The university's planetary robotics lab wants a small lunar rover prototype for its sand hall: four wheels, each on its own powered leg, so students can try ways of crossing rough ground and getting out after digging in. They'd take two a year. Our machine and sheet-metal shop builds them, with no moulds or dies made for a single part, and we can't cut or harden gears.

It has to pass a 400 mm gate, stay under 900 mm long with the legs spread, and weigh under 14 kg. The legs should raise and lower the body by at least 130 mm in under 12 seconds. All four wheels must stay down with any one of them on a 100 mm mound. I want 10 m a minute on the flat, a 20° sand slope climbed straight on, and turning on the spot. When the power goes or somebody hits the stop button, it must stay standing, not sink. Fine dry sand gets everywhere in there, so keep it out of the joints.

It carries 1.5 kg of instruments on the roof, and a camera that pans 60° and tilts 75° each way with 100 g of extras on it. It should run two hours at an average of 40 W on 21.6 V, which the lab's other robots use, and charge both from light, so students can log it, and from the lab's 24 V supplies with a 5.5 × 2.1 mm plug. Students must be able to take a leg off without cutting a cable. It also travels to open days lashed down in a crate, so give it somewhere to tie to.

# The design

## What the wheels and hips must carry

At the limits the rover and its loads weigh 15.6 kg, or 153 N: 38 N on each wheel, and 77 N when it rocks onto two. On a 20° slope gravity pulls back with 52 N. On 74 mm wheels that is 52 × 0.074 / 4 = 1.0 N m each, before the drag of the sand.

The leg length follows from the lift. Between 10° and 65° from the vertical, a leg lifts by 0.56 of its length. A 230 mm leg gives 129 mm and just misses, so I take 272 mm, which gives 153 mm. At 65° the wheel stands 247 mm out from the hip, so the hip needs 38 × 0.247 = 9.4 N m on four wheels and 18.9 N m on two. I rate it at 12 N m with a limit of 20.

## Keeping four wheels down

The powered legs could follow the ground by themselves. At 6° a second, however, a wheel rises at no more than 26 mm/s, while driving up a 20° bank at 10 m a minute needs about 57 mm/s. The ground must be followed passively.

Each side therefore gets a rocker with a hip at each end, 76 mm from its pivot. A bar across the roof links the two rockers through levers and rods, so the body takes their mean pitch. Each rocker swings 15° either way before an arm meets a rubber buffer. With the legs drawn in, the wheelbase is 246 mm, and the 30° between the rockers allows 246 × sin 30° = 123 mm under one wheel.

The pivot shaft is 20 mm steel in two 6904 bearings about 30 mm apart. The rover's weight bends it little: 77 N × 73 mm over a 597 mm³ section gives 9 MPa. The 14 mm bore sets its size, because all cables to that side's legs run through it.

## A hip that holds without power

A planetary motor on the hip axis would be simple. It needs a brake, though, and only 24 mm lies between the yoke and the hood. A 59 mm motor there would add at least 70 mm to the 350 mm width and miss the gate.

I lay a worm along the rocker instead, with the motor hanging below and a mitre pair between them. The worm has one start, module 1.5 and an 18 mm pitch diameter, so its lead angle is 4.8° and friction locks it. A whole 24-tooth wheel has a 20 mm radius, and the tube's upper wall is only 12.5 mm above the hip axis, so I use a 90° sector.

The motor gives 5.4 mN m. Through 546:1 at 55%, the mitre pair at 97% and 24:1 at 32%, that makes 12 N m at 6° a second. At 20 N m the gearhead gives 2.7 N m of its 3.5. The worm then pushes with 20 / 0.018 = 1,110 N, under half the 2,650 N static rating of its double-row 30/8 bearing.

Worm, sector and mitre gears are bought hardened or in bronze and finished to size. The hip block is milled from 6061-T6 and bears on the tube's 2 mm wall over 70 mm. I estimate 179 MPa round its four screws at 20 N m, still to be tested, so the tube is 6061-T6 as well.

## Legs, and torque through small dowels

Two 4 mm plates straddle the rocker as a yoke. The outer one takes the torque through two 3 mm dowels on a 16 mm circle: 20 / 0.016 = 1,250 N each, or 177 MPa in shear. The ISO 2338 pins drawn are soft, so hardened ISO 8734 ones must replace them. Dowels drilled separately in plate and shaft would rarely line up. At two rovers a year each set is screwed together and reamed through both pieces. The price is that a spare must be reamed to its set.

Below the yoke a 30 × 1.5 mm tube runs to a printed PA12 foot, which reaches over the wheel so that the wheel stands in line with the leg.

## Driving and turning

Each wheel has a 20 W brushless gearmotor of 231:1, good for 4 N m and 25 rpm, or 11.6 m a minute. The hub turns on two 35 × 44 × 5 mm bearings round the motor's tube, so the motor shaft carries only torque. The wheels are printed in PA12 with fourteen grousers; a mould is ruled out.

Steered wheels would need four more drives, so the rover turns by skidding. With a wheel at each corner, that is easy only while the wheelbase is under about the 280 mm track. Fully spread it is 645 mm, so the legs must be drawn in first.

## A body that opens from below

The body is laser-cut, bent and powder-coated 5052: 1.5 mm for roof and sides, 2 mm for floor and end walls. The sides lean in by 10°, which turns their four solar panels slightly upward. A 5 mm cross member joins the pivot blocks. Battery, main board and computer lie on two trays that come down with four screws each, so none of them needs the roof off. The four driver boards sit on a deck above the pivots.

The pack holds 21.6 × 5.2 = 112 Wh. Each side's panels, in series, give 26 V, close enough to the 24 V supply for one 10 to 36 V charge controller to take both. The controller doesn't report what the panels give, so each side's return passes a 0.5 Ω shunt on the main board: 0.14 A gives 70 mV, which is amplified and read there for the computer to log. The stop button opens the motor relay; the computer stays on.

The bar's tips swing forward to 46 mm behind the pivots, which leaves the front 220 mm of the roof free. Four M4 clinch nuts, 80 mm apart each way, hold the instruments there. Screws keep the sand out of them while they aren't in use.

Six printed loops under the skirts take the lashings.

## Camera at the front edge

Two bus servos of 0.9 N m pan and tilt the head. The column's axis lies only 3 mm inside the hood's front edge, so the hood limits the pan to 70°, and the head passes its edge by only about 2 mm.

Extras that stood out sideways would cut the pan, so they go on the head's front. Two M3 nuts are trapped under its lid, above and below the lens. If the extras stay within the head's outline of 36 × 48 mm, their nearest edge is still 50 mm out from the column's axis at 75° of tilt. At 60° of pan it then lies 50 cos 60° − 18 sin 60° = 9.4 mm ahead of the axis, which clears the hood by 6 mm.

## Cables and sand

Each side's eight cables end in round plugs of at most 8 mm, drawn one by one through a 12 mm liner. Wheel cables cross to the leg at the hip axis, where its swing hardly pulls them. Lip seals close pivots and wheels, felt closes the hips and the camera's joints, and foam closes the body's corners. The bar turns on sealed bearings.

## Building and servicing

The floor, cross member and pivot blocks go together first, then deck, walls, sides and trays. Hip gearboxes are built on the bench and slid into the rocker tubes; the legs follow. The rocker shaft is pushed into its block and locked by one screw, reached from above through the deck. Camera, roof, differential and wheels come last. To remove a leg, students unplug the wheel, cut a cable tie and unscrew the yoke.

## Check against the brief

- Two a year, no moulds or dies, no gears made here: met.
- Gate: met, 350 mm over the screw heads. Length: met, 793 mm fully spread.
- Mass: about 12 kg by estimate; to be weighed.
- Lift: met, 153 mm. Time: 55° at 6° a second is 9.2 s; met by calculation.
- Mound: met by geometry, 123 mm at the shortest wheelbase. The balance there isn't shown: at 100 mm the pivot stands only 9 mm inside the lower wheel. The centre of mass, and from it the shortest safe wheelbase, must be worked out, then tested.
- Speed: met on a hard floor, 11.6 m a minute. In sand the 130 mm rim rolls at 25 × π × 0.13 = 10.2 before slip, so I expect a miss there; the gear ratio must come down. See 3.
- Slope: torque is ample, 4 N m a wheel against 1.0 and the sand's drag; grip and balance are to be tested, with the legs well apart. The wheels have no brake, so when the power goes or somebody hits the stop button, the rover may run down the slope into someone. See 1 below.
- Turning on the spot: missed with legs fully spread; to be tested with them drawn in. The lab must be asked whether drawing them in first will do; if not, the wheels need steering.
- Standing unpowered: the worms lock by calculation, being about 40% efficient when greased, where anything under 50% locks; creep under vibration is to be tested.
- Getting out after digging in: to be tested.
- Roof load: met, 15 N on four clinch nuts ahead of the bar's sweep; 15 × 240 / 4 = 900 N mm bends the 126 × 1.5 mm roof to 19 MPa of its 160.
- Camera: met without extras, 70° pan and 90° tilt. With 100 g added, the tilt needs well under its 0.2 N m rating (0.1 even at 100 mm from its axis), and 60° and 75° clear the hood by calculation if the extras stay within the head's outline. The sweep with them on is to be tested, above all tilted down, where deep ones come near the camera's lead.
- Supply and running time: 21.6 V met; 112 / 40 = 2.8 h on paper, so two hours leaves a reserve.
- Charging: both sources are provided; the panels are rated at 7.2 W in all, and their yield under the hall's lamps is to be tested. Logging it: met by design, with a shunt for each side's panels. The computer draws up to 6 W meanwhile, most of those 7.2, so for a real charge the main controller must log alone. See 5.
- Sand: rocker pivots, hips, wheels, the bar's pivot and the camera's two joints have seals or felt, to be tested, as is the felt's drag on the servos. Missed at the differential's rod ends, which are open. See 2.
- Leg removal without cutting a cable: met.
- Lashing: six loops; to be tested.

Two workshop nuisances remain: the hip block's crossing bores leave a thin sliver to dress by hand, and the cut sheet edges need breaking.

## To be done next

None of these is in the model that follows yet. All hold up its release, the first and fourth for safety, the others because the brief asks for them.

1. Give each wheel drive a brake that grips without power, so that together they hold the loaded rover on the 20° slope. The motor fills the foot's cover and uses all eight poles of the wheel plug, so both must make room for it.
2. Put rubber boots on the rod ends. Each ball tilts by up to about 10° in its eye, with only 3 mm of room on either side, so a boot has to be found that follows it there.
3. Lower the wheel drives' ratio from 231:1 to about 190:1. The rim then rolls at 12.4 m a minute, which leaves 19% for slip, and each wheel still has 3.3 N m.
4. Replace the ISO 2338 dowels with hardened ISO 8734 ones of the same size.
5. Give the main board memory for the charging log and a switch for the computer's supply, so that its controller can log with the computer off.

design.py (build123d, millimetres) builds the pieces and their assembly, and ends with product, the parts list, where each made piece names the folder of its shop programs. Its other words: bodies: what moves as one, the first standing still; joins: how the copies of a body hold; joints: a tree, each at 0 in the pose drawn; stops: copies that meet at the end of a range; loops: pins that close a linkage; couples: gears, screws, belts and cables; rolls: how it runs on the floor; cables: drawn only; order: each copy with the way it comes from, and how far; show: about six seconds of the product at work; along: threaded on before the wire is fixed; carries: the load of its use; yearly: how many are made in a year; spec: the ratings, loads, sizes and flows of such a product; drives: what moves each axis; tools: tool points with their payload; tolerances: datums, sizes and fits that matter, by piece. Part 1 of 4:

FILE: design.py
"""Four-wheeled lunar rover: a rocker differential, a worm-driven hip on each leg, hub motors and a pan-and-tilt camera."""

from collections import defaultdict, namedtuple
from math import acos, asin, atan2, cos, degrees, hypot, pi, radians, sin, sqrt, tan

from build123d import *


# ---------------------------------------------------------------- Axes and pose
HALF_TRACK = 140
HIP_X, HIP_Z = 76, 13  # from the rocker's pivot
LEG = 272  # hip to axle
HIP_RANGE, HIP_OVERRUN = (10, 65), 3  # outward from the rocker's vertical; from there to the stop pins
ROCKER_SWING = 15
PAN_SWING, TILT_SWING = 70, 90  # the hood bounds the pan
ROCKER_POSE, FRONT_HIP_POSE, REAR_HIP_POSE = 2.5, 21, 44

# ---------------------------------------------------------------- Body, from the pivot axis
HOOD_L, ROOF_Z, ROOF_W, SIDE_H, LEAN = 350, 127, 126, 209, 10
SKIN, SHEET = 1.5, 2
CHASSIS_L, FLOOR_Z = 300, -50
WINDOW, WINDOW_R, WINDOW_X, WINDOW_DOWN = (100, 104), 12, 80, 91
SOLAR_BOARD, SOLAR_SCREWS, SOLAR_CELLS = (116, 132, 1.6), (104, 120), (4, 6)
ROOF_SCREWS = (240, 54)
INSTRUMENT_NUTS, INSTRUMENTS_X = (80, 80), -10  # ahead of the differential bar's sweep
BOW_X, BOW_W, BOW_SCREW_X, BOW_SCREW_DOWN = 82, 28, 78, 12
SILL_SCREW_X, SILL_SCREW_DOWN = 45, 168
WALL_SCREWS = (276, 110)
SKIRT_LIP, LOOP_X, LOOP_SCREWS, LOOP_IN = 11, (-136, -25, 136), 31, 5.5
CROSS_MEMBER = (64, 160, 5)
BAY, BAY_X, TRAY, TRAY_X, TRAY_SCREWS, TRAY_Z = (94, 160), 80, (123, 166), 84.5, (55, 80), FLOOR_Z - SHEET
DECK, DECK_HATCH = (220, 124), (52, 60)
BATTERY, BATTERY_X, PAD_T, PAD_GAP, STRAP_W, STRAP_FOOT = (70, 112, 40), -72, 3, 2, 40, 14
BOARD_T, BOARD_R, STANDOFF_H, BOARD_MARGIN = 1.6, 3, 8, 4
MAIN_BOARD, MAIN_AT = (88, 96), (80, -30)
DRIVER_BOARD, DRIVER_GRID = (64, 52), (144, 60)
COMPUTER, COMPUTER_AT, COMPUTER_HOLES, USB_AT = (65, 56), (70, 50), (58, 49), (34.5, 3.5, 5)  # Raspberry Pi 3 A+ pattern
CHARGER, CHARGER_AT, CHARGER_H = (60, 40), (0, 40), 10  # inside the rear wall
FOAM_T, WALL_SEAL_W, WALL_SEAL_SQUEEZE, FELT_T = 3, 18, 0.8, 3
STOP_AT, SWITCH_AT, AERIAL_AT, JACK_AT, GROMMET_AT = (-26, 84), (26, 84), (-56, 10), (56, 10), (34, 12)  # on the end walls
MAIN_PLUGS = {"battery": (-36, 26), "switch": (-4, -40), "stop": (20, -42), "computer": (14, 42), "pan": (-38, 3), "tilt": (-30, -2), "near sensor": (-38, -12),
              "far sensor": (-38, -27), "near solar": (-28, -42), "far solar": (-16, 42), "charge": (30, -42), "charger": (-16.5, -42),
              "link 1": (38, -28.5), "link 2": (38, -9.5), "link 3": (38, 9.5), "link 4": (38, 28.5)}
DRIVER_PLUGS = {"wheel": (26, -8), "hip": (26, 9.5), "encoder": (14, 21), "link": (-26, 0)}

# ---------------------------------------------------------------- Bearings: bore, outside, width
BEARINGS = {"6904": (20, 37, 9), "6801": (12, 21, 5), "30-8": (8, 22, 11), "3801": (12, 21, 7), "626": (6, 19, 6), "688": (8, 16, 5), "6707": (35, 44, 5)}
PRESS = 0.015  # how much smaller than an outer ring or a pin its seat is
DOWEL, CROSS_PIN, GEAR_PIN = (3, 8), (4, 40), (2, 12)  # diameter and length

# ---------------------------------------------------------------- Rocker pivot
BLOCK_W, BLOCK_L, BLOCK_TOP, BLOCK_Y = 50, 45, 24, 77
BLOCK_FOOT = FLOOR_Z + SHEET + CROSS_MEMBER[2]
BLOCK_BOLTS = [(x, y) for x in (-17, 17) for y in (8, 27)]
BLOCK_DOWELS, DECK_BOLTS = [(-17, 17.5), (17, 17.5)], [(-20, 28), (20, 28)]
PIVOT_SEAL, PIVOT_BORE, PIVOT_PCD, PIVOT_FLATS = (25, 37, 5), 14, 36, 18
PIVOT_SEAT = 14.5  # seal and outer bearing
STOP_R, STOP_ARM_W, STOP_ARM_T, BUFFER_D, SHIM_T = 30, 12, 10, 10, 1
STOP_HUB_R, STOP_LUG, STOP_SLIT, COTTER_X, COTTER_NOTCH = 15, (17, 13, -16), 3, 11, 4.4  # the lug's side, top and bottom
STOP_ANGLE = ROCKER_SWING + degrees(asin((STOP_ARM_W + BUFFER_D) / 2 / STOP_R))
SENSOR_Y, SENSOR_SCREWS, SENSOR_H, ARC_MAGNET = 14, 38, 33, (11.5, 15.5, 2.5, 90)  # the magnet's radii, thickness and arc

# ---------------------------------------------------------------- Rocker and differential
TUBE, TUBE_WALL, ROCKER_L, NOTCH_X, NOTCH_Z = 55, 2, 196, 64, -14
CORE_L, CORE_T, CABLE_HOLE = 44, 8, 26
LEVER_LEAN, LEVER_T, FOOT_T, LEVER_FOOT_W, LEVER_BEND_Y, LEVER_UPSTAND = 20, 4, 3, 52, -6, 14
LEVER_BOLTS, LEVER_SCREWS = [(-15, -17), (15, -17)], [(x, 8.5) for x in (-15.5, 0, 15.5)]
LEVER_BALL, TIP_W, TIP_T, TIP_SCREWS = 111, 12, 4, (15, 25)
BALL_W, ROD_END_L, ROD_D, ROD_L = 10, 18, 4, 66
BAR_X, BAR_HALF, BAR_W, BAR_T, BAR_HUB, BAR_HUB_SCREWS = 87, 95, 36, 4, (26, 56), 36

# ---------------------------------------------------------------- Hip, from its axis; x outward along the rocker
MODULE, SECTOR_TEETH, WORM_PD, WORM_L, WORM_HUB, BACKLASH = 1.5, 24, 18, 22, (12, 14), 0.15
CENTRES = (MODULE * SECTOR_TEETH + WORM_PD) / 2
SECTOR_W, SECTOR_FACE, SECTOR_HUB_R, SECTOR_ARC, SECTOR_RECESS = 14, 12, 11, 45, 0.8
SECTOR_MID = sum(HIP_RANGE) / 2
HIP_STOP, HIP_STOP_R = (6, 40), 15.5
MITRE_MODULE, MITRE_TEETH, MITRE_FACE, MITRE_HUB_D, MITRE_SHOULDER_D, MOTOR_X = 1.25, 20, 6, 12, 14.5, -32
MITRE_FRONT, MITRE_SHOULDER, MITRE_PIN, MITRE_BACK = 10, 15, 17.5, 20  # from the apex
GEARBOX_W, GEARBOX_END, GEARBOX_BACK, GEARBOX_TOP, GEARBOX_CHIN, GEARBOX_SOLE = 50, ROCKER_L / 2 - HIP_X, -48, 12, -41, -45
GEARBOX_NECK, GEARBOX_CHEEK, GEARBOX_CHEEK_FOOT, GEARBOX_SCREWS, GASKET_T = 24, (-37, -20), -31, (19, 20), 0.5
SECTOR_POCKET, SECTOR_POCKET_DEPTH, SPACER_BORE, WORM_BODY_D = (41, 15), 30.5, 16.5, 13
WORM_BORE, MITRE_BORE, BACK_BORE = (23, 37), (28, 11.5), (28.5, 9)  # diameter and depth
FLANGE_D, FLANGE_T, FLANGE_SCREWS, FLANGE_EAR_R, PINION_FLANGE_T = 31, 3, 37, 4, 5.5  # of gear cover, pinion housing and gearhead
HOUSING_D, CAP_D, CAP_DROP, CAP_FOOT, CAP_END, CAP_BOSS, CAP_SCREW_SEAT = 46, 44, 20, 28, 48, (27, 51), 44
CAP_RISE = CENTRES - CAP_DROP  # the worm lies under the middle of housing and cap
CAP_LOW_SCREWS, CAP_HIGH_SCREWS, CAP_POST_D = 32, (17.5, 45), 5.5  # the low ones' span, level with the worm; the high ones' radius and angle
HIP_GEARHEAD, HIP_MOTOR = (26, 33), (16, 26)
GEARHEAD_PILOT, GEARHEAD_SHAFT, GEARHEAD_KEY, PINION_KEYWAY_TO = (18, 1), (6, 13), (10, 2), 4.1  # DIN 6885, 2 x 2 on a 6 mm shaft
THRUST_AT, THRUST_SHIM_T = WORM_L / 2 + WORM_HUB[1], 0.2
WORM_END, MAGNET_SINK, CENTRE_HOLE, CAP_FLOOR, ENCODER = 41, 0.5, 3.6, 46.5, (17, 4.5)
ENCODER_EAR, ENCODER_EAR_T, ENCODER_SOCKET_L, WAY_SPOT, SLEEVE = (0, 11.5), 1.5, 6, (17, 10.5), (6, 7)  # from the worm's axis
HIP_SPACER, HIP_BEARING_Y, HIP_PCD, KEY = 9, 15, 16, (12, 4)
HIP_FLOAT, HIP_RING, HIP_RING_GROOVE, END_WASHER_T, END_GAP = 0.5, (19.1, 0.5), (21.9, 0.6), 2, 1
PLUG, ENCODER_PLUG, PLUG_NOSE = (8, 20, 5.5), (5, 14, 3.5), 5  # a plug's diameter and length, and its nose's diameter
PLUG_GRIP = 0.03  # how far a flat plug spreads its socket

# ---------------------------------------------------------------- Leg, down from the hip
YOKE_GAP, YOKE_T, YOKE_EYE, YOKE_W, YOKE_TOP, YOKE_H, YOKE_BOSS = 58, 4, 27, 42, 65, 16, (35, 12)
YOKE_SCREWS = [(x, -YOKE_TOP - YOKE_H / 2) for x in (-11, 11)]
YOKE_DOWELS, YOKE_PIN_Z = [(x, -YOKE_TOP - YOKE_H / 2) for x in (-16.5, 16.5)], 75
LEG_D, LEG_WALL, LEG_TOP, LEG_END, GLUE_GAP = 30, 1.5, 67, 191, 0.15
TIE_AT, TIE_CABLE_Y, CLIP_REACH, CLIP_BORE, CLIP_T = 120, 17, 12, 5.2, 0.8
FOOT_W, FOOT_PLATE, FOOT_Y, FOOT_ROOF, FOOT_EYE, CLAMP_D, CLAMP_TOP = 46, 10, 34, 79, 53, 38, 107
PINCH_AT, PINCH_W, COVER_D, COVER_END = (23, 88), 16, 38, 72
FOOT_BOLT_Z, FOOT_BOLT_SEAT, FOOT_NUT_Y = 88, -22, 18
MOTOR_D, MOTOR_L, MOTOR_FACE, MOTOR_PCD, MOTOR_TUBE_PCD = 32, 56, 30, 26, 45
HUB_D, HUB_PCD, HUB_FROM, HUB_TO, DISC_T, WHEEL_PCD, WHEEL_BEARINGS = 60, 51, 6, 38, 5, 36, (11, 26)
MOTOR_SHAFT, MOTOR_KEY, DISC_KEYWAY_TO = (8, 20), (12, 2), 5  # DIN 6885, 2 x 2 on an 8 mm shaft

# ---------------------------------------------------------------- Wheel, from its middle plane outward
RIM_D, RIM_W, RIM_T, GROUSERS, GROUSER_H, SPOKES, SPOKE_W = 130, 60, 2, 14, 9, 8, 16
DRUM_D, DRUM_FACE, WEB_T, HUB_CAP_D, SNAP_D = 65, 17, 3, 56, 50
WEB_AT = HUB_TO + DISC_T - FOOT_Y

# ---------------------------------------------------------------- Camera column
COLUMN_X, COLUMN_FOOT, COLUMN_TOP, COLLAR_Z, COLLAR_H, TURRET_D, TURRET_Z, ARM_TOP = -172, -38, 78, 47.5, 14, 40, 64, 86
TILT_X, TILT_Z, ARM_W = -74, 71, 22  # from the column's axis and the pivot axis
SERVO, SERVO_NOSE, SERVO_HOLES, HORN_T, HORN_PCD, SERVO_WALL = (34, 20, 23), 9.5, (30, 16), 3, 12, 2.5  # Dynamixel X330 pattern
SERVO_SOCKET_X, SERVO_PLUG = 19, (4, 10, 8)  # JST EH, 3 ways, in the long sides
BASE_EARS, COLLAR_EARS, EAR_T = 72, 56, 4
HORN_WALL, HEAD_EAR_T, HEAD_EAR_WALL, COLUMN_PIN_D, COLUMN_PIN_Z, COLUMN_TIE_Z = 3.4, 3.5, 1.6, 3, 9, 16
HEAD, HEAD_BACK, HEAD_DROP, LID_T, CAMERA = (36, 48, 10), 15, 8, 2, (26, 26, 7)
HEAD_SCREWS, TURRET_COVER_D, TURRET_RECESS, TURRET_SCREW_HOLE = (27, 39), 34, 1, 2.6
EXTRAS_SPAN, EXTRAS_NUT = 37, (5.5, 2.4)  # M3 nuts above and below the lens, for what is added to the head
COLUMN_FELT, SERVO_FELT = (LEG_D, 38, 1), (16.2, 20, HORN_T)
CAMERA_PLUG, CAMERA_BOOT, CAMERA_SOCKET_Y = (7, 3, 10), (6.5, 4), 8  # the angled boot's length and thickness
HORN_Z = COLUMN_FOOT + SERVO_WALL + SERVO[2] + HORN_T

# ---------------------------------------------------------------- Holes
PITCH = {2: 0.4, 2.5: 0.45, 3: 0.5, 4: 0.7, 5: 0.8, 6: 1, 8: 1.25}
TAP_DRILL = {2: 1.6, 2.5: 2.05, 3: 2.5, 4: 3.3, 5: 4.2}
CLEAR = {2: 2.4, 2.5: 2.9, 3: 3.4, 4: 4.5, 5: 5.5}
CLOSE = {3: 3.2, 4: 4.2}  # for screws that carry torque in shear
CLINCH_HOLE = {2.5: 4.2, 3: 4.2, 4: 5.4, 5: 6.4}
LEAD_IN = 0.4

# kind: "through", "blind", "tap" (blind), "tap through", "ream", "ream through", "flat" (a counterbore), "seat" (bored, with a lead-in), "sunk" (for ISO 10642)
Holes = namedtuple("Holes", "face points d depth kind", defaults=["through"])
# A flange along the edge a to b of a sheet that lies to the left; it rises by angle, at an inner radius of one thickness.
Fold = namedtuple("Fold", "a b angle length")


def grid(w, h, at=(0, 0)):
    return [(at[0] + i * w / 2, at[1] + j * h / 2) for i in (-1, 1) for j in (-1, 1)]


def polar(r, angle):
    return r * cos(radians(angle)), r * sin(radians(angle))


def circle_of(d, count, first=0):
    return [polar(d / 2, first + 360 * k / count) for k in range(count)]


def pair(span, y=0):
    return [(-span / 2, y), (span / 2, y)]


def face_at(origin, out, x=None):
    """A face that looks along out."""
    return Plane(origin, x_dir=x or ((0, 1, 0) if out[0] else (1, 0, 0)), z_dir=out)


def top(z):
    return face_at((0, 0, z), (0, 0, 1))


def underside(z):
    return face_at((0, 0, z), (0, 0, -1))


def broken(outline):
    """The corners of an outline, with each (r, z, c) chamfered by c."""
    points = []
    for k, (r, z, *c) in enumerate(outline):
        for other in (outline[k - 1], outline[(k + 1) % len(outline)]) if c else ():
            run = hypot(other[0] - r, other[1] - z)
            points.append((r + (other[0] - r) * c[0] / run, z + (other[1] - z) * c[0] / run))
        points += [] if c else [(r, z)]
    return points


def half_section(outline):
    with BuildSketch(Plane.XZ) as section:
        with BuildLine():
            Polyline(broken(outline), close=True)
        make_face()
    return section.sketch


def sleeve_outline(bore, outside, length, c=0.3):
    return [(bore / 2, 0, c), (outside / 2, 0, c), (outside / 2, length, c), (bore / 2, length, c)]


def drill_point(d):
    return d / 2 / tan(radians(59))


def hole_outline(holes):
    r, depth = holes.d / 2, holes.depth
    if holes.kind == "tap":
        core, end = TAP_DRILL[holes.d], depth + 3 * PITCH[holes.d]
        return [(0, 0), (r, 0), (r, -depth), (core / 2, -depth), (core / 2, -end), (0, -end - drill_point(core))]
    if holes.kind == "ream":
        core = round(holes.d - 0.2, 1)
        return [(0, 0), (r, 0), (r, -depth), (core / 2, -depth), (core / 2, -depth - 1), (0, -depth - 1 - drill_point(core))]
    if holes.kind == "seat":
        return [(0, 0), (r + LEAD_IN, 0), (r, -LEAD_IN), (r, -depth), (0, -depth)]
    if holes.kind == "sunk":
        return [(0, 0), (2 * r, 0), (r, -r), (r, -depth), (0, -depth)]
    return [(0, 0), (r, 0), (r, -depth), (0, -depth - drill_point(holes.d) * (holes.kind == "blind"))]


def drilled(*groups):
    """What the drills, taps and boring heads take out."""
    cuts = []
    for holes in groups:
        with BuildPart() as cut:
            revolve(half_section(hole_outline(holes)), Axis.Z)
        cuts += [holes.face.location * Pos(x, y) * cut.part.solid() for x, y in holes.points]
    return cuts


def flange_face(fold, t):
    """The outer face of a flange, from the middle of the line where its bend ends: y runs up the flange, z into the metal."""
    along, up = (Vector(fold.b) - Vector(fold.a)).normalized(), Vector(0, 0, 1)
    out, turn = along.cross(up), radians(fold.angle)
    inward = up * cos(turn) - out * sin(turn)
    return Plane((Vector(fold.a) + Vector(fold.b)) / 2 + (up - inward) * 2 * t, x_dir=-along, z_dir=inward)


def fold_section(fold, t):
    """A flange with its bend, seen from its end a."""
    along = (Vector(fold.b) - Vector(fold.a)).normalized()
    arc = lambda r, share: Vector(0, 2 * t) + Vector(polar(r, fold.angle * share - 90))
    run = Vector(polar(fold.length, fold.angle))
    with BuildSketch(Plane(fold.a, x_dir=along.cross(Vector(0, 0, 1)), z_dir=-along)) as section:
        with BuildLine():
            ThreePointArc(arc(2 * t, 0), arc(2 * t, 0.5), arc(2 * t, 1))
            Polyline(arc(2 * t, 1), arc(2 * t, 1) + run, arc(t, 1) + run, arc(t, 1))
            ThreePointArc(arc(t, 1), arc(t, 0.5), arc(t, 0))
            Line(arc(t, 0), arc(2 * t, 0))
        make_face()
    return section.sketch


def flanges(folds, t):
    return [Solid.extrude(fold_section(fold, t).face(), Vector(fold.b) - Vector(fold.a)) for fold in folds]


def setback(angle, t):
    return 2 * t * tan(radians(angle / 2))


def edge_folds(length, half, angle, flange):
    """Flanges along two opposite edges of a sheet."""
    return [Fold((-length / 2, -half), (length / 2, -half), angle, flange), Fold((length / 2, half), (-length / 2, half), angle, flange)]


def on_side(down, inward):
    """y and z of a point that lies down the far side panel and inward of its outer face."""
    lean = radians(LEAN)
    return ROOF_W / 2 + down * sin(lean) - inward * cos(lean), ROOF_Z - down * cos(lean) - inward * sin(lean)


def down_at(z, inward):
    return (on_side(0, inward)[1] - z) / cos(radians(LEAN))


# ================================================================ Body
SOLAR_SPOTS = [p for x in (-WINDOW_X, WINDOW_X) for p in grid(*SOLAR_SCREWS, (x, -WINDOW_DOWN))]
SIDE_SPOTS = pair(2 * BOW_SCREW_X, -BOW_SCREW_DOWN) + pair(2 * SILL_SCREW_X, -SILL_SCREW_DOWN)
SKIRT_BEND = -SIDE_H + setback(90 + LEAN, SKIN)
SKIRT_FOLD = Fold((-HOOD_L / 2, SKIRT_BEND), (HOOD_L / 2, SKIRT_BEND), 90 + LEAN, SKIRT_LIP)
LOOP_SPOTS = [(-x + side * LOOP_SCREWS / 2, LOOP_IN) for x in LOOP_X for side in (-1, 1)]


def make_side_panel():
    with BuildPart() as panel:
        with BuildSketch():
            with Locations((0, SKIRT_BEND)):
                Rectangle(HOOD_L, -SKIRT_BEND - SKIN - 0.1, align=(Align.CENTER, Align.MIN))
            with Locations(pair(2 * WINDOW_X, -WINDOW_DOWN)):
                RectangleRounded(*WINDOW, WINDOW_R, mode=Mode.SUBTRACT)
            with Locations(SOLAR_SPOTS + SIDE_SPOTS):
                Circle(CLEAR[4] / 2, mode=Mode.SUBTRACT)
            with Locations((0, -down_at(0, SKIN / 2))):
                Circle(PIVOT_SEAL[0] / 2 + 2, mode=Mode.SUBTRACT)  # for the pivot shaft
        extrude(amount=SKIN)
        add(flanges([SKIRT_FOLD], SKIN))
        add(drilled(Holes(flange_face(SKIRT_FOLD, SKIN).offset(SKIN), LOOP_SPOTS, CLINCH_HOLE[3], SKIN)), mode=Mode.SUBTRACT)
    return panel.part


INSTRUMENT_SPOTS = grid(*INSTRUMENT_NUTS, (INSTRUMENTS_X, 0))


def make_roof():
    with BuildPart() as roof:
        with BuildSketch():
            RectangleRounded(HOOD_L, ROOF_W, 1)
            with Locations(grid(*ROOF_SCREWS)):
                Circle(CLEAR[4] / 2, mode=Mode.SUBTRACT)
            with Locations(INSTRUMENT_SPOTS):
                Circle(CLINCH_HOLE[4] / 2, mode=Mode.SUBTRACT)
            with Locations((BAR_X, 0)):
                Circle(CLEAR[5] / 2, mode=Mode.SUBTRACT)
        extrude(amount=SKIN)
    return roof.part


BOW_DOWN = down_at(ROOF_Z - SKIN, SKIN)
BOW_FOLDS = edge_folds(BOW_W, on_side(BOW_DOWN, SKIN)[0] - setback(90 - LEAN, SHEET), 90 - LEAN, 15)
BOW_NUTS = [(side * (BOW_X - BOW_SCREW_X), BOW_SCREW_DOWN - BOW_DOWN - setback(90 - LEAN, SHEET)) for side in (1, -1)]


def make_roof_bow():  # ties the side panels together and carries the bar's post
    with BuildPart() as bow:
        with BuildSketch():
            Rectangle(BOW_W, 2 * BOW_FOLDS[1].a[1])
            with Locations((BAR_X - BOW_X, 0)):
                Circle(CLINCH_HOLE[5] / 2, mode=Mode.SUBTRACT)
        extrude(amount=SHEET)
        add(flanges(BOW_FOLDS, SHEET))
        for fold, spot in zip(BOW_FOLDS, BOW_NUTS):
            add(drilled(Holes(flange_face(fold, SHEET).offset(SHEET), [spot], CLINCH_HOLE[4], SHEET)), mode=Mode.SUBTRACT)
    return bow.part


def mirrored(point):
    return -point[0], point[1]


WALL_BEND = setback(90, SHEET)
WALL_SIDE = (159, 9)  # how far down the side panel its flange ends and starts
WALL_LOW, WALL_HIGH = (on_side(down, SKIN + SOLAR_BOARD[2] + WALL_BEND) for down in WALL_SIDE)
WALL_FOOT, WALL_HEAD = (80, FLOOR_Z + SHEET + WALL_BEND), (52, ROOF_Z - SKIN - WALL_BEND)
WALL_FOLDS = [Fold(WALL_LOW, WALL_HIGH, 90, 22), Fold(mirrored(WALL_HIGH), mirrored(WALL_LOW), 90, 22),
              Fold(mirrored(WALL_FOOT), WALL_FOOT, 90, 16), Fold(WALL_HEAD, mirrored(WALL_HEAD), 90, 34)]
WALL_SIDE_NUTS = [(WINDOW_DOWN + k * SOLAR_SCREWS[1] / 2 - sum(WALL_SIDE) / 2, CHASSIS_L / 2 - WINDOW_X - SOLAR_SCREWS[0] / 2 - WALL_BEND) for k in (-1, 1)]
WALL_NUTS = [WALL_SIDE_NUTS, [mirrored(p) for p in WALL_SIDE_NUTS], pair(WALL_SCREWS[1], (CHASSIS_L - WALL_SCREWS[0]) / 2 - WALL_BEND),
             pair(ROOF_SCREWS[1], (CHASSIS_L - ROOF_SCREWS[0]) / 2 - WALL_BEND)]
BASE_SPOTS, COLLAR_SPOTS = pair(BASE_EARS, COLUMN_FOOT + 13), pair(COLLAR_EARS, COLLAR_Z + COLLAR_H / 2)
GROMMET_D, STOP_D, AERIAL_D, JACK_D, SWITCH_HOLE = 14, 22, 6.4, 8, (19.2, 12.9)


def end_wall():
    with BuildPart() as wall:
        with BuildSketch():
            half = [WALL_FOOT, WALL_LOW, WALL_HIGH, WALL_HEAD]
            Polygon(*half, *map(mirrored, reversed(half)), align=None)
        extrude(amount=SHEET)
        add(flanges(WALL_FOLDS, SHEET))
        for fold, spots in zip(WALL_FOLDS, WALL_NUTS):
            add(drilled(Holes(flange_face(fold, SHEET).offset(SHEET), spots, CLINCH_HOLE[4], SHEET)), mode=Mode.SUBTRACT)
    return wall.part


def make_front_wall():
    with BuildPart() as wall:
        add(end_wall())
        with BuildSketch():
            with Locations(BASE_SPOTS + COLLAR_SPOTS):
                Circle(CLINCH_HOLE[4] / 2)
            with Locations(GROMMET_AT):
                Circle(GROMMET_D / 2)
        extrude(amount=SHEET, mode=Mode.SUBTRACT)
    return wall.part


def board_holes(size, at=(0, 0)):
    return grid(size[0] - 2 * BOARD_MARGIN, size[1] - 2 * BOARD_MARGIN, at)


def make_rear_wall():  # carries the stop button, the main switch, the aerial, the charger and its socket
    with BuildPart() as wall:
        add(end_wall())
        with BuildSketch():
            for at, d in ((STOP_AT, STOP_D), (AERIAL_AT, AERIAL_D), (JACK_AT, JACK_D)):
                with Locations(at):
                    Circle(d / 2 + 0.1)
            with Locations(SWITCH_AT):
                Rectangle(*SWITCH_HOLE)
            with Locations(board_holes(CHARGER, CHARGER_AT)):
                Circle(CLINCH_HOLE[3] / 2)
        extrude(amount=SHEET, mode=Mode.SUBTRACT)
    return wall.part


def make_wall_seal():  # self-adhesive foam; closes the corners between an end wall and a side panel against sand
    low, high = (on_side(down_at(z, SKIN - WALL_SEAL_SQUEEZE), SKIN - WALL_SEAL_SQUEEZE) for z in (FLOOR_Z, ROOF_Z - SKIN))
    with BuildPart() as seal:
        with BuildSketch():
            Polygon(low, high, (high[0] - WALL_SEAL_W, high[1]), (low[0] - WALL_SEAL_W, low[1]), align=None)
        extrude(amount=FOAM_T)
    return seal.part


SILL_DOWN = down_at(FLOOR_Z, SKIN)
FLOOR_FOLDS = edge_folds(CHASSIS_L, on_side(SILL_DOWN, SKIN)[0] - setback(90 + LEAN, SHEET), 90 + LEAN, 13.5)
SILL_NUTS = pair(2 * SILL_SCREW_X, SILL_DOWN - SILL_SCREW_DOWN - setback(90 + LEAN, SHEET))
BLOCK_SPOTS, BLOCK_DOWEL_SPOTS = ([(x, side * (BLOCK_Y - y)) for side in (-1, 1) for x, y in spots] for spots in (BLOCK_BOLTS, BLOCK_DOWELS))
STRAP_HALF = BATTERY[1] / 2 + 0.5 + SKIN
STRAP_SCREW = STRAP_HALF + SKIN + STRAP_FOOT / 2
STRAP_SPOTS = [(BATTERY_X, side * STRAP_SCREW) for side in (-1, 1)]
COMPUTER_SPOTS = grid(*COMPUTER_HOLES, COMPUTER_AT)
TRAY_SPOTS = grid(*WALL_SCREWS) + grid(*TRAY_SCREWS)


def make_floor():  # two bays open downward
    with BuildPart() as floor:
        with BuildSketch():
            Rectangle(CHASSIS_L, 2 * FLOOR_FOLDS[1].a[1])
            with Locations(pair(2 * BAY_X)):
                RectangleRounded(*BAY, 5, mode=Mode.SUBTRACT)
            for spots, d in ((BLOCK_SPOTS, CLEAR[5]), (TRAY_SPOTS, CLEAR[4])):
                with Locations(spots):
                    Circle(d / 2, mode=Mode.SUBTRACT)
        extrude(amount=SHEET)
        add(flanges(FLOOR_FOLDS, SHEET))
        for fold in FLOOR_FOLDS:
            add(drilled(Holes(flange_face(fold, SHEET).offset(SHEET), SILL_NUTS, CLINCH_HOLE[4], SHEET)), mode=Mode.SUBTRACT)
    return floor.part


def belly_tray(end, *inserts):
    """Closes a bay from below; four screws let it down with all that it carries."""
    with BuildPart() as tray:
        with BuildSketch():
            with Locations((end * TRAY_X, 0)):
                RectangleRounded(*TRAY, 4)
            for spots, d in (([spot for spot in TRAY_SPOTS if end * spot[0] > 0], CLEAR[4]), *inserts):
                with Locations(spots):
                    Circle(d / 2, mode=Mode.SUBTRACT)
        extrude(amount=SHEET)
    return tray.part


def make_battery_tray():
    return belly_tray(-1, (STRAP_SPOTS, CLINCH_HOLE[4]))


def make_board_tray():
    return belly_tray(1, (board_holes(MAIN_BOARD, MAIN_AT), CLINCH_HOLE[3]), (COMPUTER_SPOTS, CLINCH_HOLE[2.5]))


CROSS_MEMBER_HOLES = [Holes(top(CROSS_MEMBER[2]), spots, d, CROSS_MEMBER[2], kind) for spots, d, kind in (
    (grid(SENSOR_SCREWS, 2 * SENSOR_Y), 3, "tap through"), (grid(*TRAY_SCREWS), 4, "tap through"))]
CROSS_MEMBER_DOWELS = Holes(underside(0), BLOCK_DOWEL_SPOTS, DOWEL[0], CROSS_MEMBER[2], "ream through")


def make_cross_member():
    with BuildPart() as member:
        with BuildSketch():
            RectangleRounded(*CROSS_MEMBER[:2], 4)
            with Locations(BLOCK_SPOTS):
                Circle(CLEAR[5] / 2, mode=Mode.SUBTRACT)
        extrude(amount=CROSS_MEMBER[2])
        add(drilled(*CROSS_MEMBER_HOLES, CROSS_MEMBER_DOWELS), mode=Mode.SUBTRACT)
    return member.part


DECK_SPOTS = [(x, side * (BLOCK_Y - y)) for side in (-1, 1) for x, y in DECK_BOLTS]
DRIVER_SPOTS = [p for at in grid(*DRIVER_GRID) for p in board_holes(DRIVER_BOARD, at)]


def make_deck():  # ties the pivot blocks together and carries the drivers
    with BuildPart() as deck:
        with BuildSketch():
            RectangleRounded(*DECK, 6)
            RectangleRounded(*DECK_HATCH, 4, mode=Mode.SUBTRACT)
            with Locations(DECK_SPOTS):
                Circle(CLEAR[4] / 2, mode=Mode.SUBTRACT)
            with Locations(DRIVER_SPOTS):
                Circle(CLINCH_HOLE[3] / 2, mode=Mode.SUBTRACT)
        extrude(amount=SHEET)
    return deck.part


STRAP_H = BATTERY[2] + PAD_GAP + SKIN
TAB_W, TAB_L, TAB_BEND = 30, 10, BATTERY[0] / 2 + 0.3 - SKIN  # the tabs keep the pack from sliding fore and aft
TAB_FOLDS = [Fold((end * TAB_BEND, -end * TAB_W / 2), (end * TAB_BEND, end * TAB_W / 2), 90, TAB_L) for end in (-1, 1)]


def make_battery_strap():  # lies on its back, feet up
    with BuildPart() as strap:
        with BuildSketch(Plane.YZ):
            with BuildLine():
                middle, reach = STRAP_HALF - SKIN / 2, STRAP_HALF + SKIN + STRAP_FOOT
                half = [(middle, SKIN / 2), (middle, STRAP_H - SKIN / 2), (reach, STRAP_H - SKIN / 2)]
                FilletPolyline(*map(mirrored, reversed(half)), *half, radius=1.5 * SKIN)
            trace(line_width=SKIN)
        extrude(amount=STRAP_W / 2, both=True)
        Box(2 * TAB_BEND, TAB_W, SKIN, align=(Align.CENTER, Align.CENTER, Align.MIN))
        add(flanges(TAB_FOLDS, SKIN))
        add(drilled(Holes(top(STRAP_H), [(0, y) for _, y in STRAP_SPOTS], CLEAR[4], SKIN)), mode=Mode.SUBTRACT)
    return strap.part


def make_battery_pad():  # foam, which the strap squeezes by a third
    with BuildPart() as pad:
        with BuildSketch():
            RectangleRounded(STRAP_W, BATTERY[1] - 12, 3)
        extrude(amount=PAD_T)
    return pad.part


def make_skirt_loop():
    with BuildPart() as loop:
        with BuildSketch(Plane.XZ):
            with Locations((0, -3)):
                Circle(12)
                Circle(7.5, mode=Mode.SUBTRACT)
                Rectangle(24, 12, align=(Align.CENTER, Align.MIN), mode=Mode.SUBTRACT)
                Rectangle(LOOP_SCREWS + 8, 3, align=(Align.CENTER, Align.MIN))
        extrude(amount=4, both=True)
        add(drilled(Holes(top(0), pair(LOOP_SCREWS), CLEAR[3], 3)), mode=Mode.SUBTRACT)
    return loop.part


def circuit_board(size):
    with BuildPart() as board:
        with BuildSketch():
            RectangleRounded(*size, BOARD_R)
            with Locations(board_holes(size)):
                Circle(1.6, mode=Mode.SUBTRACT)
        extrude(amount=BOARD_T)
    return board.part


def make_main_board():
    return circuit_board(MAIN_BOARD)


def make_driver_board():
    return circuit_board(DRIVER_BOARD)


# ================================================================ Rocker pivot
STOP_SPOTS, PIVOT_BLOCK_BORE = [polar(STOP_R, -90 + side * STOP_ANGLE) for side in (-1, 1)], 32
PIVOT_BLOCK_HOLES = {
    "outer": [Holes(face_at((0, 0, 0), (0, -1, 0)), [(0, 0)], PIVOT_BLOCK_BORE, BLOCK_L),
              Holes(face_at((0, 0, 0), (0, -1, 0)), [(0, 0)], BEARINGS["6904"][1] - PRESS, PIVOT_SEAT, "seat")],
    "inner": [Holes(face_at((0, BLOCK_L, 0), (0, 1, 0), (-1, 0, 0)), [(0, 0)], BEARINGS["6904"][1] - PRESS, BEARINGS["6904"][2], "seat"),
              Holes(face_at((0, BLOCK_L, 0), (0, 1, 0), (-1, 0, 0)), STOP_SPOTS, 6 - PRESS, 10, "ream")],
    "foot": [Holes(underside(BLOCK_FOOT), [(x, -y) for x, y in BLOCK_BOLTS], 5, 11, "tap")],
    "dowels": [Holes(underside(BLOCK_FOOT), [(x, -y) for x, y in BLOCK_DOWELS], DOWEL[0] - PRESS, DOWEL[1] / 2, "ream")],
    "top": [Holes(top(BLOCK_TOP), DECK_BOLTS, 4, 10, "tap")]}


def make_pivot_block():
    with BuildPart() as block:
        with Locations((0, 0, BLOCK_FOOT)):
            Box(BLOCK_W, BLOCK_L, BLOCK_TOP - BLOCK_FOOT, align=(Align.CENTER, Align.MIN, Align.MIN))
        for groups in PIVOT_BLOCK_HOLES.values():
            add(drilled(*groups), mode=Mode.SUBTRACT)
    return block.part


ROCKER_Y = HALF_TRACK - TUBE / 2
PIVOT_SHOULDER = ROCKER_Y - BLOCK_Y + PIVOT_SEAT - BEARINGS["6904"][2]
PIVOT_INNER = ROCKER_Y - BLOCK_Y + BLOCK_L
PIVOT_END, PIVOT_FLANGE = PIVOT_INNER + 12.5, 5
PIVOT_SHAFT = [(PIVOT_BORE / 2, -5, 1), (9.98, -5, 0.5), (9.98, 0), (23, 0, 0.4), (23, PIVOT_FLANGE, 0.4), (PIVOT_SEAL[0] / 2, PIVOT_FLANGE),
               (PIVOT_SEAL[0] / 2, PIVOT_SHOULDER, 0.5), (10, PIVOT_SHOULDER), (10, PIVOT_END, 0.7), (PIVOT_BORE / 2, PIVOT_END, 0.7)]
PIVOT_SHAFT_HOLES = [Holes(underside(0), circle_of(PIVOT_PCD, 4, 45), CLEAR[4], PIVOT_FLANGE)]
PIVOT_SPACER_L, COTTER_Z = BLOCK_L - PIVOT_SEAT - BEARINGS["6904"][2], PIVOT_INNER + SHIM_T + STOP_ARM_T / 2
# The spacer's collar keeps it on the axis of the block's bore until the shaft comes.
PIVOT_SPACER = [(10.05, 0, 0.7), (12, 0, 0.3), (12, 6), (PIVOT_BLOCK_BORE / 2 - 0.2, 6, 0.5), (PIVOT_BLOCK_BORE / 2 - 0.2, PIVOT_SPACER_L - 6, 0.5),
                (12, PIVOT_SPACER_L - 6), (12, PIVOT_SPACER_L, 0.3), (10.05, PIVOT_SPACER_L, 0.7)]
COTTER_FLOOR = COTTER_X - COTTER_NOTCH / 2


def make_pivot_shaft():
    with BuildPart() as shaft:
        revolve(half_section(PIVOT_SHAFT), Axis.Z)
        add(drilled(*PIVOT_SHAFT_HOLES), mode=Mode.SUBTRACT)
        with Locations([(0, y, PIVOT_INNER + 0.5) for y, _ in pair(PIVOT_FLATS + 4)]):
            Box(20, 4, 15, align=(Align.CENTER, Align.CENTER, Align.MIN), mode=Mode.SUBTRACT)  # flats for the stop arm
        with Locations((-COTTER_X, 0, COTTER_Z)):
            Box(COTTER_NOTCH, 20, COTTER_NOTCH, mode=Mode.SUBTRACT)  # the stop arm's screw lies in this notch, so that the shaft can't draw out
    return shaft.part


def make_pivot_spacer():
    with BuildPart() as spacer:
        revolve(half_section(PIVOT_SPACER), Axis.Z)
    return spacer.part


COTTER_FACE, COTTER_CLEAR = face_at((COTTER_X, STOP_LUG[1], STOP_ARM_T / 2), (0, 1, 0)), 19
STOP_ARM_HOLES = [Holes(COTTER_FACE, [(0, 0)], CLEAR[4], COTTER_CLEAR, "blind"), Holes(COTTER_FACE, [(0, 0)], 4, STOP_LUG[1] - STOP_LUG[2], "tap through")]


def stop_arm_outline():
    side, high, low = STOP_LUG
    with BuildSketch() as outline:
        Circle(STOP_HUB_R)
        Polygon((-STOP_HUB_R, 0), (-STOP_HUB_R, low), (side, low), (side, high), (0, high), (0, 0), align=None)
        SlotCenterPoint((0, -STOP_R / 2 - 1), (0, -STOP_R - 2), STOP_ARM_W)
        fillet([v for v in outline.vertices() if abs(v.Y - low) < 0.01 or abs(v.Y - high) < 0.01], 2.8)
    return outline.sketch


def stop_arm_bore():
    with BuildSketch() as bore:
        Circle(10.05)
        Rectangle(22, PIVOT_FLATS + 0.1, mode=Mode.INTERSECT)
        fillet([v for v in bore.vertices() if abs(v.Y) > 1], 2)
    return bore.sketch


def make_stop_arm():  # a slit hub, which one screw from above clamps on the shaft's flats
    with BuildPart() as arm:
        extrude(stop_arm_outline(), amount=STOP_ARM_T)
        extrude(stop_arm_bore(), amount=STOP_ARM_T, mode=Mode.SUBTRACT)
        Box(STOP_LUG[0], STOP_SLIT, STOP_ARM_T, align=(Align.MIN, Align.CENTER, Align.MIN), mode=Mode.SUBTRACT)
        for holes in STOP_ARM_HOLES:
            add(drilled(holes), mode=Mode.SUBTRACT)
    return arm.part


# ================================================================ Rocker and differential
INSIDE = TUBE / 2 - TUBE_WALL
ROCKER_HOLES = {
    "outer": [Holes(face_at((0, -TUBE / 2, 0), (0, -1, 0)), pair(2 * HIP_X, HIP_Z), 22, TUBE_WALL),
              Holes(face_at((0, -TUBE / 2, 0), (0, -1, 0)), [(0, 0)], 6, TUBE_WALL)],
    "inner": [Holes(face_at((0, TUBE / 2, 0), (0, 1, 0), (-1, 0, 0)), points, d, TUBE_WALL)
              for points, d in ((pair(2 * HIP_X, HIP_Z), 16), ([(0, 0)], 20.5), (circle_of(PIVOT_PCD, 4, 45), CLEAR[4]))],
    "top": [Holes(top(TUBE / 2), [p for at in pair(2 * HIP_X) for p in grid(*GEARBOX_SCREWS, at)], CLOSE[3], TUBE_WALL),
            Holes(top(TUBE / 2), LEVER_BOLTS, CLEAR[5], TUBE_WALL)],
    "bottom": [Holes(underside(-TUBE / 2), [(0, 0)], CABLE_HOLE, TUBE_WALL)]}


def motor_windows():
    with BuildSketch(underside(-TUBE / 2)) as windows:
        with Locations(pair(2 * (HIP_X + GEARBOX_BACK - FLANGE_T - 1.5 + INSIDE))):
            RectangleRounded(2 * INSIDE, 2 * INSIDE, 3.5)  # the hip block's sole slides in here
    return windows.sketch


def make_rocker_tube():
    with BuildPart() as tube:
        with BuildSketch(Plane.YZ):
            Rectangle(TUBE, TUBE)
            Rectangle(2 * INSIDE, 2 * INSIDE, mode=Mode.SUBTRACT)
        extrude(amount=ROCKER_L / 2, both=True)
        with Locations([(x, 0, NOTCH_Z) for x, _ in pair(2 * NOTCH_X + 40)]):
            Box(40, TUBE, TUBE, align=(Align.CENTER, Align.CENTER, Align.MAX), mode=Mode.SUBTRACT)
        extrude(motor_windows(), amount=-TUBE_WALL, mode=Mode.SUBTRACT)
        for groups in ROCKER_HOLES.values():
            add(drilled(*groups), mode=Mode.SUBTRACT)
    return tube.part


CORE_LEG = 50
CORE_HOLES = {
    "side": [Holes(face_at((0, INSIDE, 0), (0, 1, 0), (-1, 0, 0)), [(0, 0)], 20, CORE_T, "seat"),
             Holes(face_at((0, INSIDE, 0), (0, 1, 0), (-1, 0, 0)), circle_of(PIVOT_PCD, 4, 45), 4, CORE_T, "tap through")],
    "top": [Holes(top(INSIDE), LEVER_BOLTS, 5, CORE_T, "tap through")]}


def make_rocker_core():  # an angle inside the tube that joins pivot shaft and lever
    with BuildPart() as core:
        with BuildSketch(Plane.YZ):
            with Locations((INSIDE, INSIDE)):
                Rectangle(CORE_LEG, CORE_T, align=Align.MAX)
                Rectangle(CORE_T, CORE_LEG, align=Align.MAX)
        extrude(amount=CORE_L / 2, both=True)
        for groups in CORE_HOLES.values():
            add(drilled(*groups), mode=Mode.SUBTRACT)
    return core.part


LEVER_FOLD = Fold((LEVER_FOOT_W / 2, LEVER_BEND_Y), (-LEVER_FOOT_W / 2, LEVER_BEND_Y), 90 - LEVER_LEAN, LEVER_UPSTAND)
LEVER_FACE = flange_face(LEVER_FOLD, FOOT_T)


def make_lever_foot():
    with BuildPart() as foot:
        with BuildSketch():
            with Locations((0, LEVER_BEND_Y)):
                Rectangle(LEVER_FOOT_W, TUBE / 2 + LEVER_BEND_Y - 1, align=(Align.CENTER, Align.MAX))
            with Locations(LEVER_BOLTS):
                Circle(CLEAR[5] / 2, mode=Mode.SUBTRACT)
        extrude(amount=FOOT_T)
        add(flanges([LEVER_FOLD], FOOT_T))
        add(drilled(Holes(LEVER_FACE.offset(FOOT_T), LEVER_SCREWS, CLEAR[3], FOOT_T)), mode=Mode.SUBTRACT)
    return foot.part


LEVER_HOLES = [Holes(top(LEVER_T), LEVER_SCREWS + [(0, LEVER_BALL - back) for back in TIP_SCREWS], 3, LEVER_T, "tap through")]


def make_lever():
    with BuildPart() as lever:
        with BuildSketch() as outline:
            half = [(22, 3), (22, 12), (4.5, 72), (4.5, LEVER_BALL - 10)]
            Polygon(*half, *map(mirrored, reversed(half)), align=None)
            Polygon((-12.5, 15), (12.5, 15), (0, 58), align=None, mode=Mode.SUBTRACT)
            fillet(outline.vertices(), 1.5)
        extrude(amount=LEVER_T)
        add(drilled(*LEVER_HOLES), mode=Mode.SUBTRACT)
    return lever.part


def make_link_tip():  # carries a rod end's ball, on the levers and on the bar
    with BuildPart() as tip:
        with BuildSketch():
            SlotCenterPoint((0, -TIP_SCREWS[1] / 2), (0, 0), TIP_W)
            with Locations((0, 0), *[(0, -back) for back in TIP_SCREWS]):
                Circle(CLEAR[3] / 2, mode=Mode.SUBTRACT)
        extrude(amount=TIP_T)
    return tip.part


ROD_THREAD = 12


def make_link_rod():
    with BuildPart() as rod:
        revolve(half_section([(0, 0), (ROD_D / 2, 0, 0.4), (ROD_D / 2, ROD_L, 0.4), (0, ROD_L)]), Axis.Z)
    return rod.part


BAR_HOLES = [Holes(top(BAR_T), [(0, side * (BAR_HALF - back)) for side in (-1, 1) for back in TIP_SCREWS], 3, BAR_T, "tap through")]
BAR_HUB_SPOTS = [(0, -BAR_HUB_SCREWS / 2), (0, BAR_HUB_SCREWS / 2)]

def make_differential_bar():
    with BuildPart() as bar:
        with BuildSketch() as outline:
            half = [(TIP_W / 2, 9 - BAR_HALF), (BAR_W / 2, -12), (BAR_W / 2, 12), (TIP_W / 2, BAR_HALF - 9)]
            Polygon(*half, *map(mirrored, reversed(half)), align=None)
            fillet(outline.vertices(), 3)
            Circle(7, mode=Mode.SUBTRACT)
            with Locations(BAR_HUB_SPOTS):
                Circle(CLEAR[4] / 2, mode=Mode.SUBTRACT)
        extrude(amount=BAR_T)
        add(drilled(*BAR_HOLES), mode=Mode.SUBTRACT)
    return bar.part


LEVER_PLACE = Pos(0, -HALF_TRACK, TUBE / 2) * LEVER_FACE.location
BALL_PLACE = LEVER_PLACE * Pos(0, LEVER_BALL, -BALL_W / 2)
BAR_Z = round(BALL_PLACE.position.Z) + BALL_W / 2 + TIP_T
BAR_HUB_T, BAR_STACK = 12, 2 * BEARINGS["688"][2]
BAR_HUB_HOLES = [Holes(top(0), [(0, 0)], 13, BAR_HUB_T), Holes(top(0), [(0, 0)], BEARINGS["688"][1] - PRESS, BAR_STACK, "seat"),
                 Holes(underside(-BAR_HUB_T), BAR_HUB_SPOTS, 4, BAR_HUB_T, "tap through")]
POST_SHOULDER = BAR_Z - BAR_STACK - ROOF_Z
BAR_POST = [(2.65, 0, 0.3), (11, 0, 0.3), (11, 2, 0.3), (5.2, 2), (5.2, POST_SHOULDER), (4, POST_SHOULDER), (4, POST_SHOULDER + BAR_STACK - 0.1, 0.3),
            (2.65, POST_SHOULDER + BAR_STACK - 0.1)]


def bar_hub_outline():
    with BuildSketch() as outline:
        SlotOverall(BAR_HUB[1], BAR_HUB[0], rotation=90)
    return outline.sketch


def make_bar_hub():
    with BuildPart() as hub:
        extrude(bar_hub_outline(), amount=-BAR_HUB_T)
        add(drilled(*BAR_HUB_HOLES), mode=Mode.SUBTRACT)
    return hub.part


def make_bar_post():
    with BuildPart() as post:
        revolve(half_section(BAR_POST), Axis.Z)
    return post.part


# ================================================================ Hip
GEARBOX_FRONT, GEARBOX_REAR = face_at((GEARBOX_END, 0, -CENTRES), (1, 0, 0)), face_at((GEARBOX_BACK, 0, -CENTRES), (-1, 0, 0))
HIP_SEAT = GEARBOX_W / 2 - HIP_BEARING_Y
GEARBOX_SIDES = [face_at((0, side * GEARBOX_W / 2, 0), (0, side, 0), (-side, 0, 0)) for side in (-1, 1)]
HIP_STOP_ANGLE = SECTOR_ARC + HIP_RANGE[1] - SECTOR_MID + HIP_OVERRUN + degrees(asin(HIP_STOP[0] / 2 / HIP_STOP_R))
HIP_STOP_SPOTS = [polar(HIP_STOP_R, -90 + side * HIP_STOP_ANGLE) for side in (-1, 1)]
CAP_SCREWS = pair(CAP_LOW_SCREWS, -CAP_RISE) + [polar(CAP_HIGH_SCREWS[0], angle) for angle in (CAP_HIGH_SCREWS[1], 180 - CAP_HIGH_SCREWS[1])]
CAP_SPOTS = [(x, y + CAP_RISE) for x, y in CAP_SCREWS]  # from the worm's axis
# The left bearing locates the hip shaft, between a shoulder and a retaining ring; the right one floats in an H7 seat, clear of its floor.
HIP_GROOVE = Holes(GEARBOX_SIDES[0].offset(BEARINGS["6801"][2] + HIP_RING_GROOVE[1] - HIP_SEAT), [(0, 0)], *HIP_RING_GROOVE, "flat")
GEARBOX_HOLES = {
    "left": [Holes(GEARBOX_SIDES[0], [(0, 0)], SPACER_BORE, GEARBOX_W, "ream through"),
             Holes(GEARBOX_SIDES[0], [(0, 0)], BEARINGS["6801"][1] - PRESS, HIP_SEAT, "seat"),
             Holes(GEARBOX_SIDES[0], HIP_STOP_SPOTS, HIP_STOP[0] - PRESS, HIP_STOP[1], "ream")],
    "right": [Holes(GEARBOX_SIDES[1], [(0, 0)], BEARINGS["6801"][1], HIP_SEAT + HIP_FLOAT, "seat"),
              Holes(GEARBOX_SIDES[1], HIP_STOP_SPOTS, CLEAR[3], GEARBOX_W - HIP_STOP[1])],  # for a punch that drives the stop pins out
    "front": [Holes(GEARBOX_FRONT, [(0, 0)], WORM_BODY_D + 1, GEARBOX_END - GEARBOX_BACK, "ream through"),
              Holes(GEARBOX_FRONT, [(0, 0)], *WORM_BORE, "seat"), Holes(GEARBOX_FRONT, CAP_SPOTS, 3, 10, "tap"),
              Holes(GEARBOX_FRONT, [WAY_SPOT], SLEEVE[1] + 0.1, GEARBOX_END - GEARBOX_CHEEK[1])],
    "back": [Holes(GEARBOX_REAR, [(0, 0)], *BACK_BORE, "seat"), Holes(GEARBOX_REAR, pair(FLANGE_SCREWS), 3, 7, "tap"),
             Holes(GEARBOX_REAR, [(WAY_SPOT[0], -WAY_SPOT[1])], SLEEVE[1] + 0.1, GEARBOX_CHEEK[0] - GEARBOX_BACK)],
    "sole": [Holes(underside(GEARBOX_SOLE), [(MOTOR_X, 0)], *MITRE_BORE, "seat"),
             Holes(underside(GEARBOX_SOLE), [(MOTOR_X, y) for y, _ in pair(FLANGE_SCREWS)], 3, 9, "tap")],
    "top": [Holes(top(GEARBOX_TOP), grid(*GEARBOX_SCREWS), 3, 7, "tap")]}


def sector_pocket():
    with BuildSketch(top(GEARBOX_TOP)) as pocket:
        RectangleRounded(*SECTOR_POCKET, 3.5)
    return pocket.sketch


def gearbox_cheek(side):
    """The recess on each side of the neck, which lightens the block."""
    with BuildSketch(GEARBOX_SIDES[side]) as recess:
        with Locations((sum(GEARBOX_CHEEK) / 2 * (1, -1)[side], GEARBOX_CHEEK_FOOT + 30)):
            RectangleRounded(GEARBOX_CHEEK[1] - GEARBOX_CHEEK[0], 60, 6.5)
    return recess.sketch


def make_hip_block():  # it bears on the tube's top wall over its whole length
    with BuildPart() as block:
        with BuildSketch(Plane.XZ):
            Polygon((GEARBOX_BACK, GEARBOX_SOLE), (NOTCH_X - HIP_X, GEARBOX_SOLE), (NOTCH_X - HIP_X, GEARBOX_CHIN), (GEARBOX_END, GEARBOX_CHIN),
                    (GEARBOX_END, GEARBOX_TOP), (GEARBOX_BACK, GEARBOX_TOP), align=None)
        extrude(amount=GEARBOX_W / 2, both=True)
        for side in (0, 1):
            extrude(gearbox_cheek(side), amount=(GEARBOX_NECK - GEARBOX_W) / 2, mode=Mode.SUBTRACT)
        extrude(sector_pocket(), amount=-SECTOR_POCKET_DEPTH, mode=Mode.SUBTRACT)
        for groups in GEARBOX_HOLES.values():
            for holes in groups:
                add(drilled(holes), mode=Mode.SUBTRACT)
        add(drilled(HIP_GROOVE), mode=Mode.SUBTRACT)
    return block.part


def make_hip_gasket():  # oil-proof gasket paper; it lies right over the sector's pocket, and the tube's top wall clamps it all round
    with BuildPart() as gasket:
        with BuildSketch():
            half = [(GEARBOX_END, GEARBOX_W / 2), (GEARBOX_CHEEK[1], GEARBOX_W / 2), (GEARBOX_CHEEK[1], GEARBOX_NECK / 2), (GEARBOX_CHEEK[0], GEARBOX_NECK / 2),
                    (GEARBOX_CHEEK[0], GEARBOX_W / 2), (GEARBOX_BACK, GEARBOX_W / 2)]
            Polygon(*half, *[(x, -y) for x, y in reversed(half)], align=None)
            with Locations(grid(*GEARBOX_SCREWS)):
                Circle(CLOSE[3] / 2, mode=Mode.SUBTRACT)
        extrude(amount=GASKET_T)
    return gasket.part


# Worm and mitre gear both lie between the shaft's two bearings.
TAIL_SHOULDER, WORM_BODY_AT, THRUST_END = MOTOR_X - MITRE_BACK - 0.5, MOTOR_X - MITRE_FRONT, THRUST_AT + BEARINGS["30-8"][2]
WORM_TAIL = TAIL_SHOULDER - BEARINGS["626"][2]
TAIL_SEAT_R = 3.003  # k5, for the 626 bearing
MAGNET_SEAT = 4.1  # shallow, so that the steel doesn't short the encoder's magnet
WORM_THREAD, WORM_PIN_AT = THRUST_END - 0.5, THRUST_AT - WORM_HUB[1] / 2
WORM_SHAFT = [(0, WORM_TAIL), (TAIL_SEAT_R, WORM_TAIL, 0.4), (TAIL_SEAT_R, TAIL_SHOULDER), (3.99, TAIL_SHOULDER, 0.3), (3.99, WORM_BODY_AT),
              (WORM_BODY_D / 2, WORM_BODY_AT, 0.3), (WORM_BODY_D / 2, -WORM_L / 2, 0.3), (4, -WORM_L / 2), (4, WORM_END, 0.7),
              (MAGNET_SEAT / 2, WORM_END), (MAGNET_SEAT / 2, WORM_END - MAGNET_SINK), (CENTRE_HOLE / 2 - MAGNET_SINK, WORM_END - MAGNET_SINK),
              (0, WORM_END - CENTRE_HOLE / 2)]


def cross_hole(z, across, d=GEAR_PIN[0]):
    """Along x, right through a round piece that stands along z."""
    return Holes(face_at((across / 2, 0, z), (1, 0, 0)), [(0, 0)], d, across)


WORM_SHAFT_HOLES = [cross_hole(MOTOR_X - MITRE_PIN, 8), cross_hole(WORM_PIN_AT, 8)]


def make_worm_shaft():  # its nut clamps the thrust bearing and the worm against the shoulder
    with BuildPart() as shaft:
        revolve(half_section(WORM_SHAFT), Axis.Z)
        add(drilled(*WORM_SHAFT_HOLES), mode=Mode.SUBTRACT)
    return shaft.part


HIP_SHOULDER, HIP_SHAFT_L = YOKE_GAP / 2 - HIP_BEARING_Y - BEARINGS["6801"][2], YOKE_GAP + YOKE_T - END_GAP
HIP_FLANGE, HIP_FLANGE_D, HIP_DOWEL_SINK = HIP_SHOULDER - 1, 20.6, 4.2
HIP_SHAFT = [(0, -3), (3.98, -3, 0.4), (3.98, 0), (HIP_FLANGE_D / 2, 0), (HIP_FLANGE_D / 2, HIP_FLANGE), (7, HIP_FLANGE), (7, HIP_SHOULDER), (5.99, HIP_SHOULDER),
             (5.99, HIP_SHAFT_L, 0.5), (0, HIP_SHAFT_L)]
HIP_SHAFT_HOLES = {"flange": [Holes(underside(0), circle_of(HIP_PCD, 6, 30), 3, 5, "tap")],
                   "dowels": [Holes(underside(0), pair(HIP_PCD), DOWEL[0] - PRESS, HIP_DOWEL_SINK, "ream")],
                   "end": [Holes(top(HIP_SHAFT_L), [(0, 0)], 5, 11, "tap")]}
HIP_SPACER_RING = sleeve_outline(12.1, 14.5, HIP_SPACER, 0.2)
SECTOR_SPACER_AT, SECTOR_SPACER_R = SECTOR_W / 2 - SECTOR_RECESS, SPACER_BORE / 2 - 0.1
SECTOR_SPACER = [(6.05, SECTOR_SPACER_AT, 0.4), (SECTOR_SPACER_R, SECTOR_SPACER_AT, 0.3), (SECTOR_SPACER_R, HIP_BEARING_Y - 1), (7.25, HIP_BEARING_Y - 1),
                 (7.25, HIP_BEARING_Y), (6.05, HIP_BEARING_Y, 0.4)]
KEYSEAT_DEPTH, KEYWAY_TO = 2.5, 7.8  # DIN 6885, 4 x 4 on a 12 mm shaft


def keyseat():
    """Runs out at the shaft's end, so that the shaft slides through both bearings and over the key that lies in the sector."""
    start, end = (YOKE_GAP - KEY[0] - KEY[1]) / 2 - 0.5, HIP_SHAFT_L + KEY[1]
    with BuildSketch(face_at((6, 0, (start + end) / 2), (1, 0, 0), (0, 0, 1))) as seat:
        SlotOverall(end - start, KEY[1])
    return seat.sketch


def make_hip_shaft():
    with BuildPart() as shaft:
        revolve(half_section(HIP_SHAFT), Axis.Z)
        extrude(keyseat(), amount=-KEYSEAT_DEPTH, mode=Mode.SUBTRACT)
        for groups in HIP_SHAFT_HOLES.values():
            add(drilled(*groups), mode=Mode.SUBTRACT)
    return shaft.part


def make_hip_spacer():
    with BuildPart() as spacer:
        revolve(half_section(HIP_SPACER_RING), Axis.Z)
    return spacer.part


def make_sector_spacer():  # centred by the block's bore, it holds the sector on the axis by its recess until the shaft comes
    with BuildPart() as spacer:
        revolve(half_section(SECTOR_SPACER), Axis.Z)
    return spacer.part
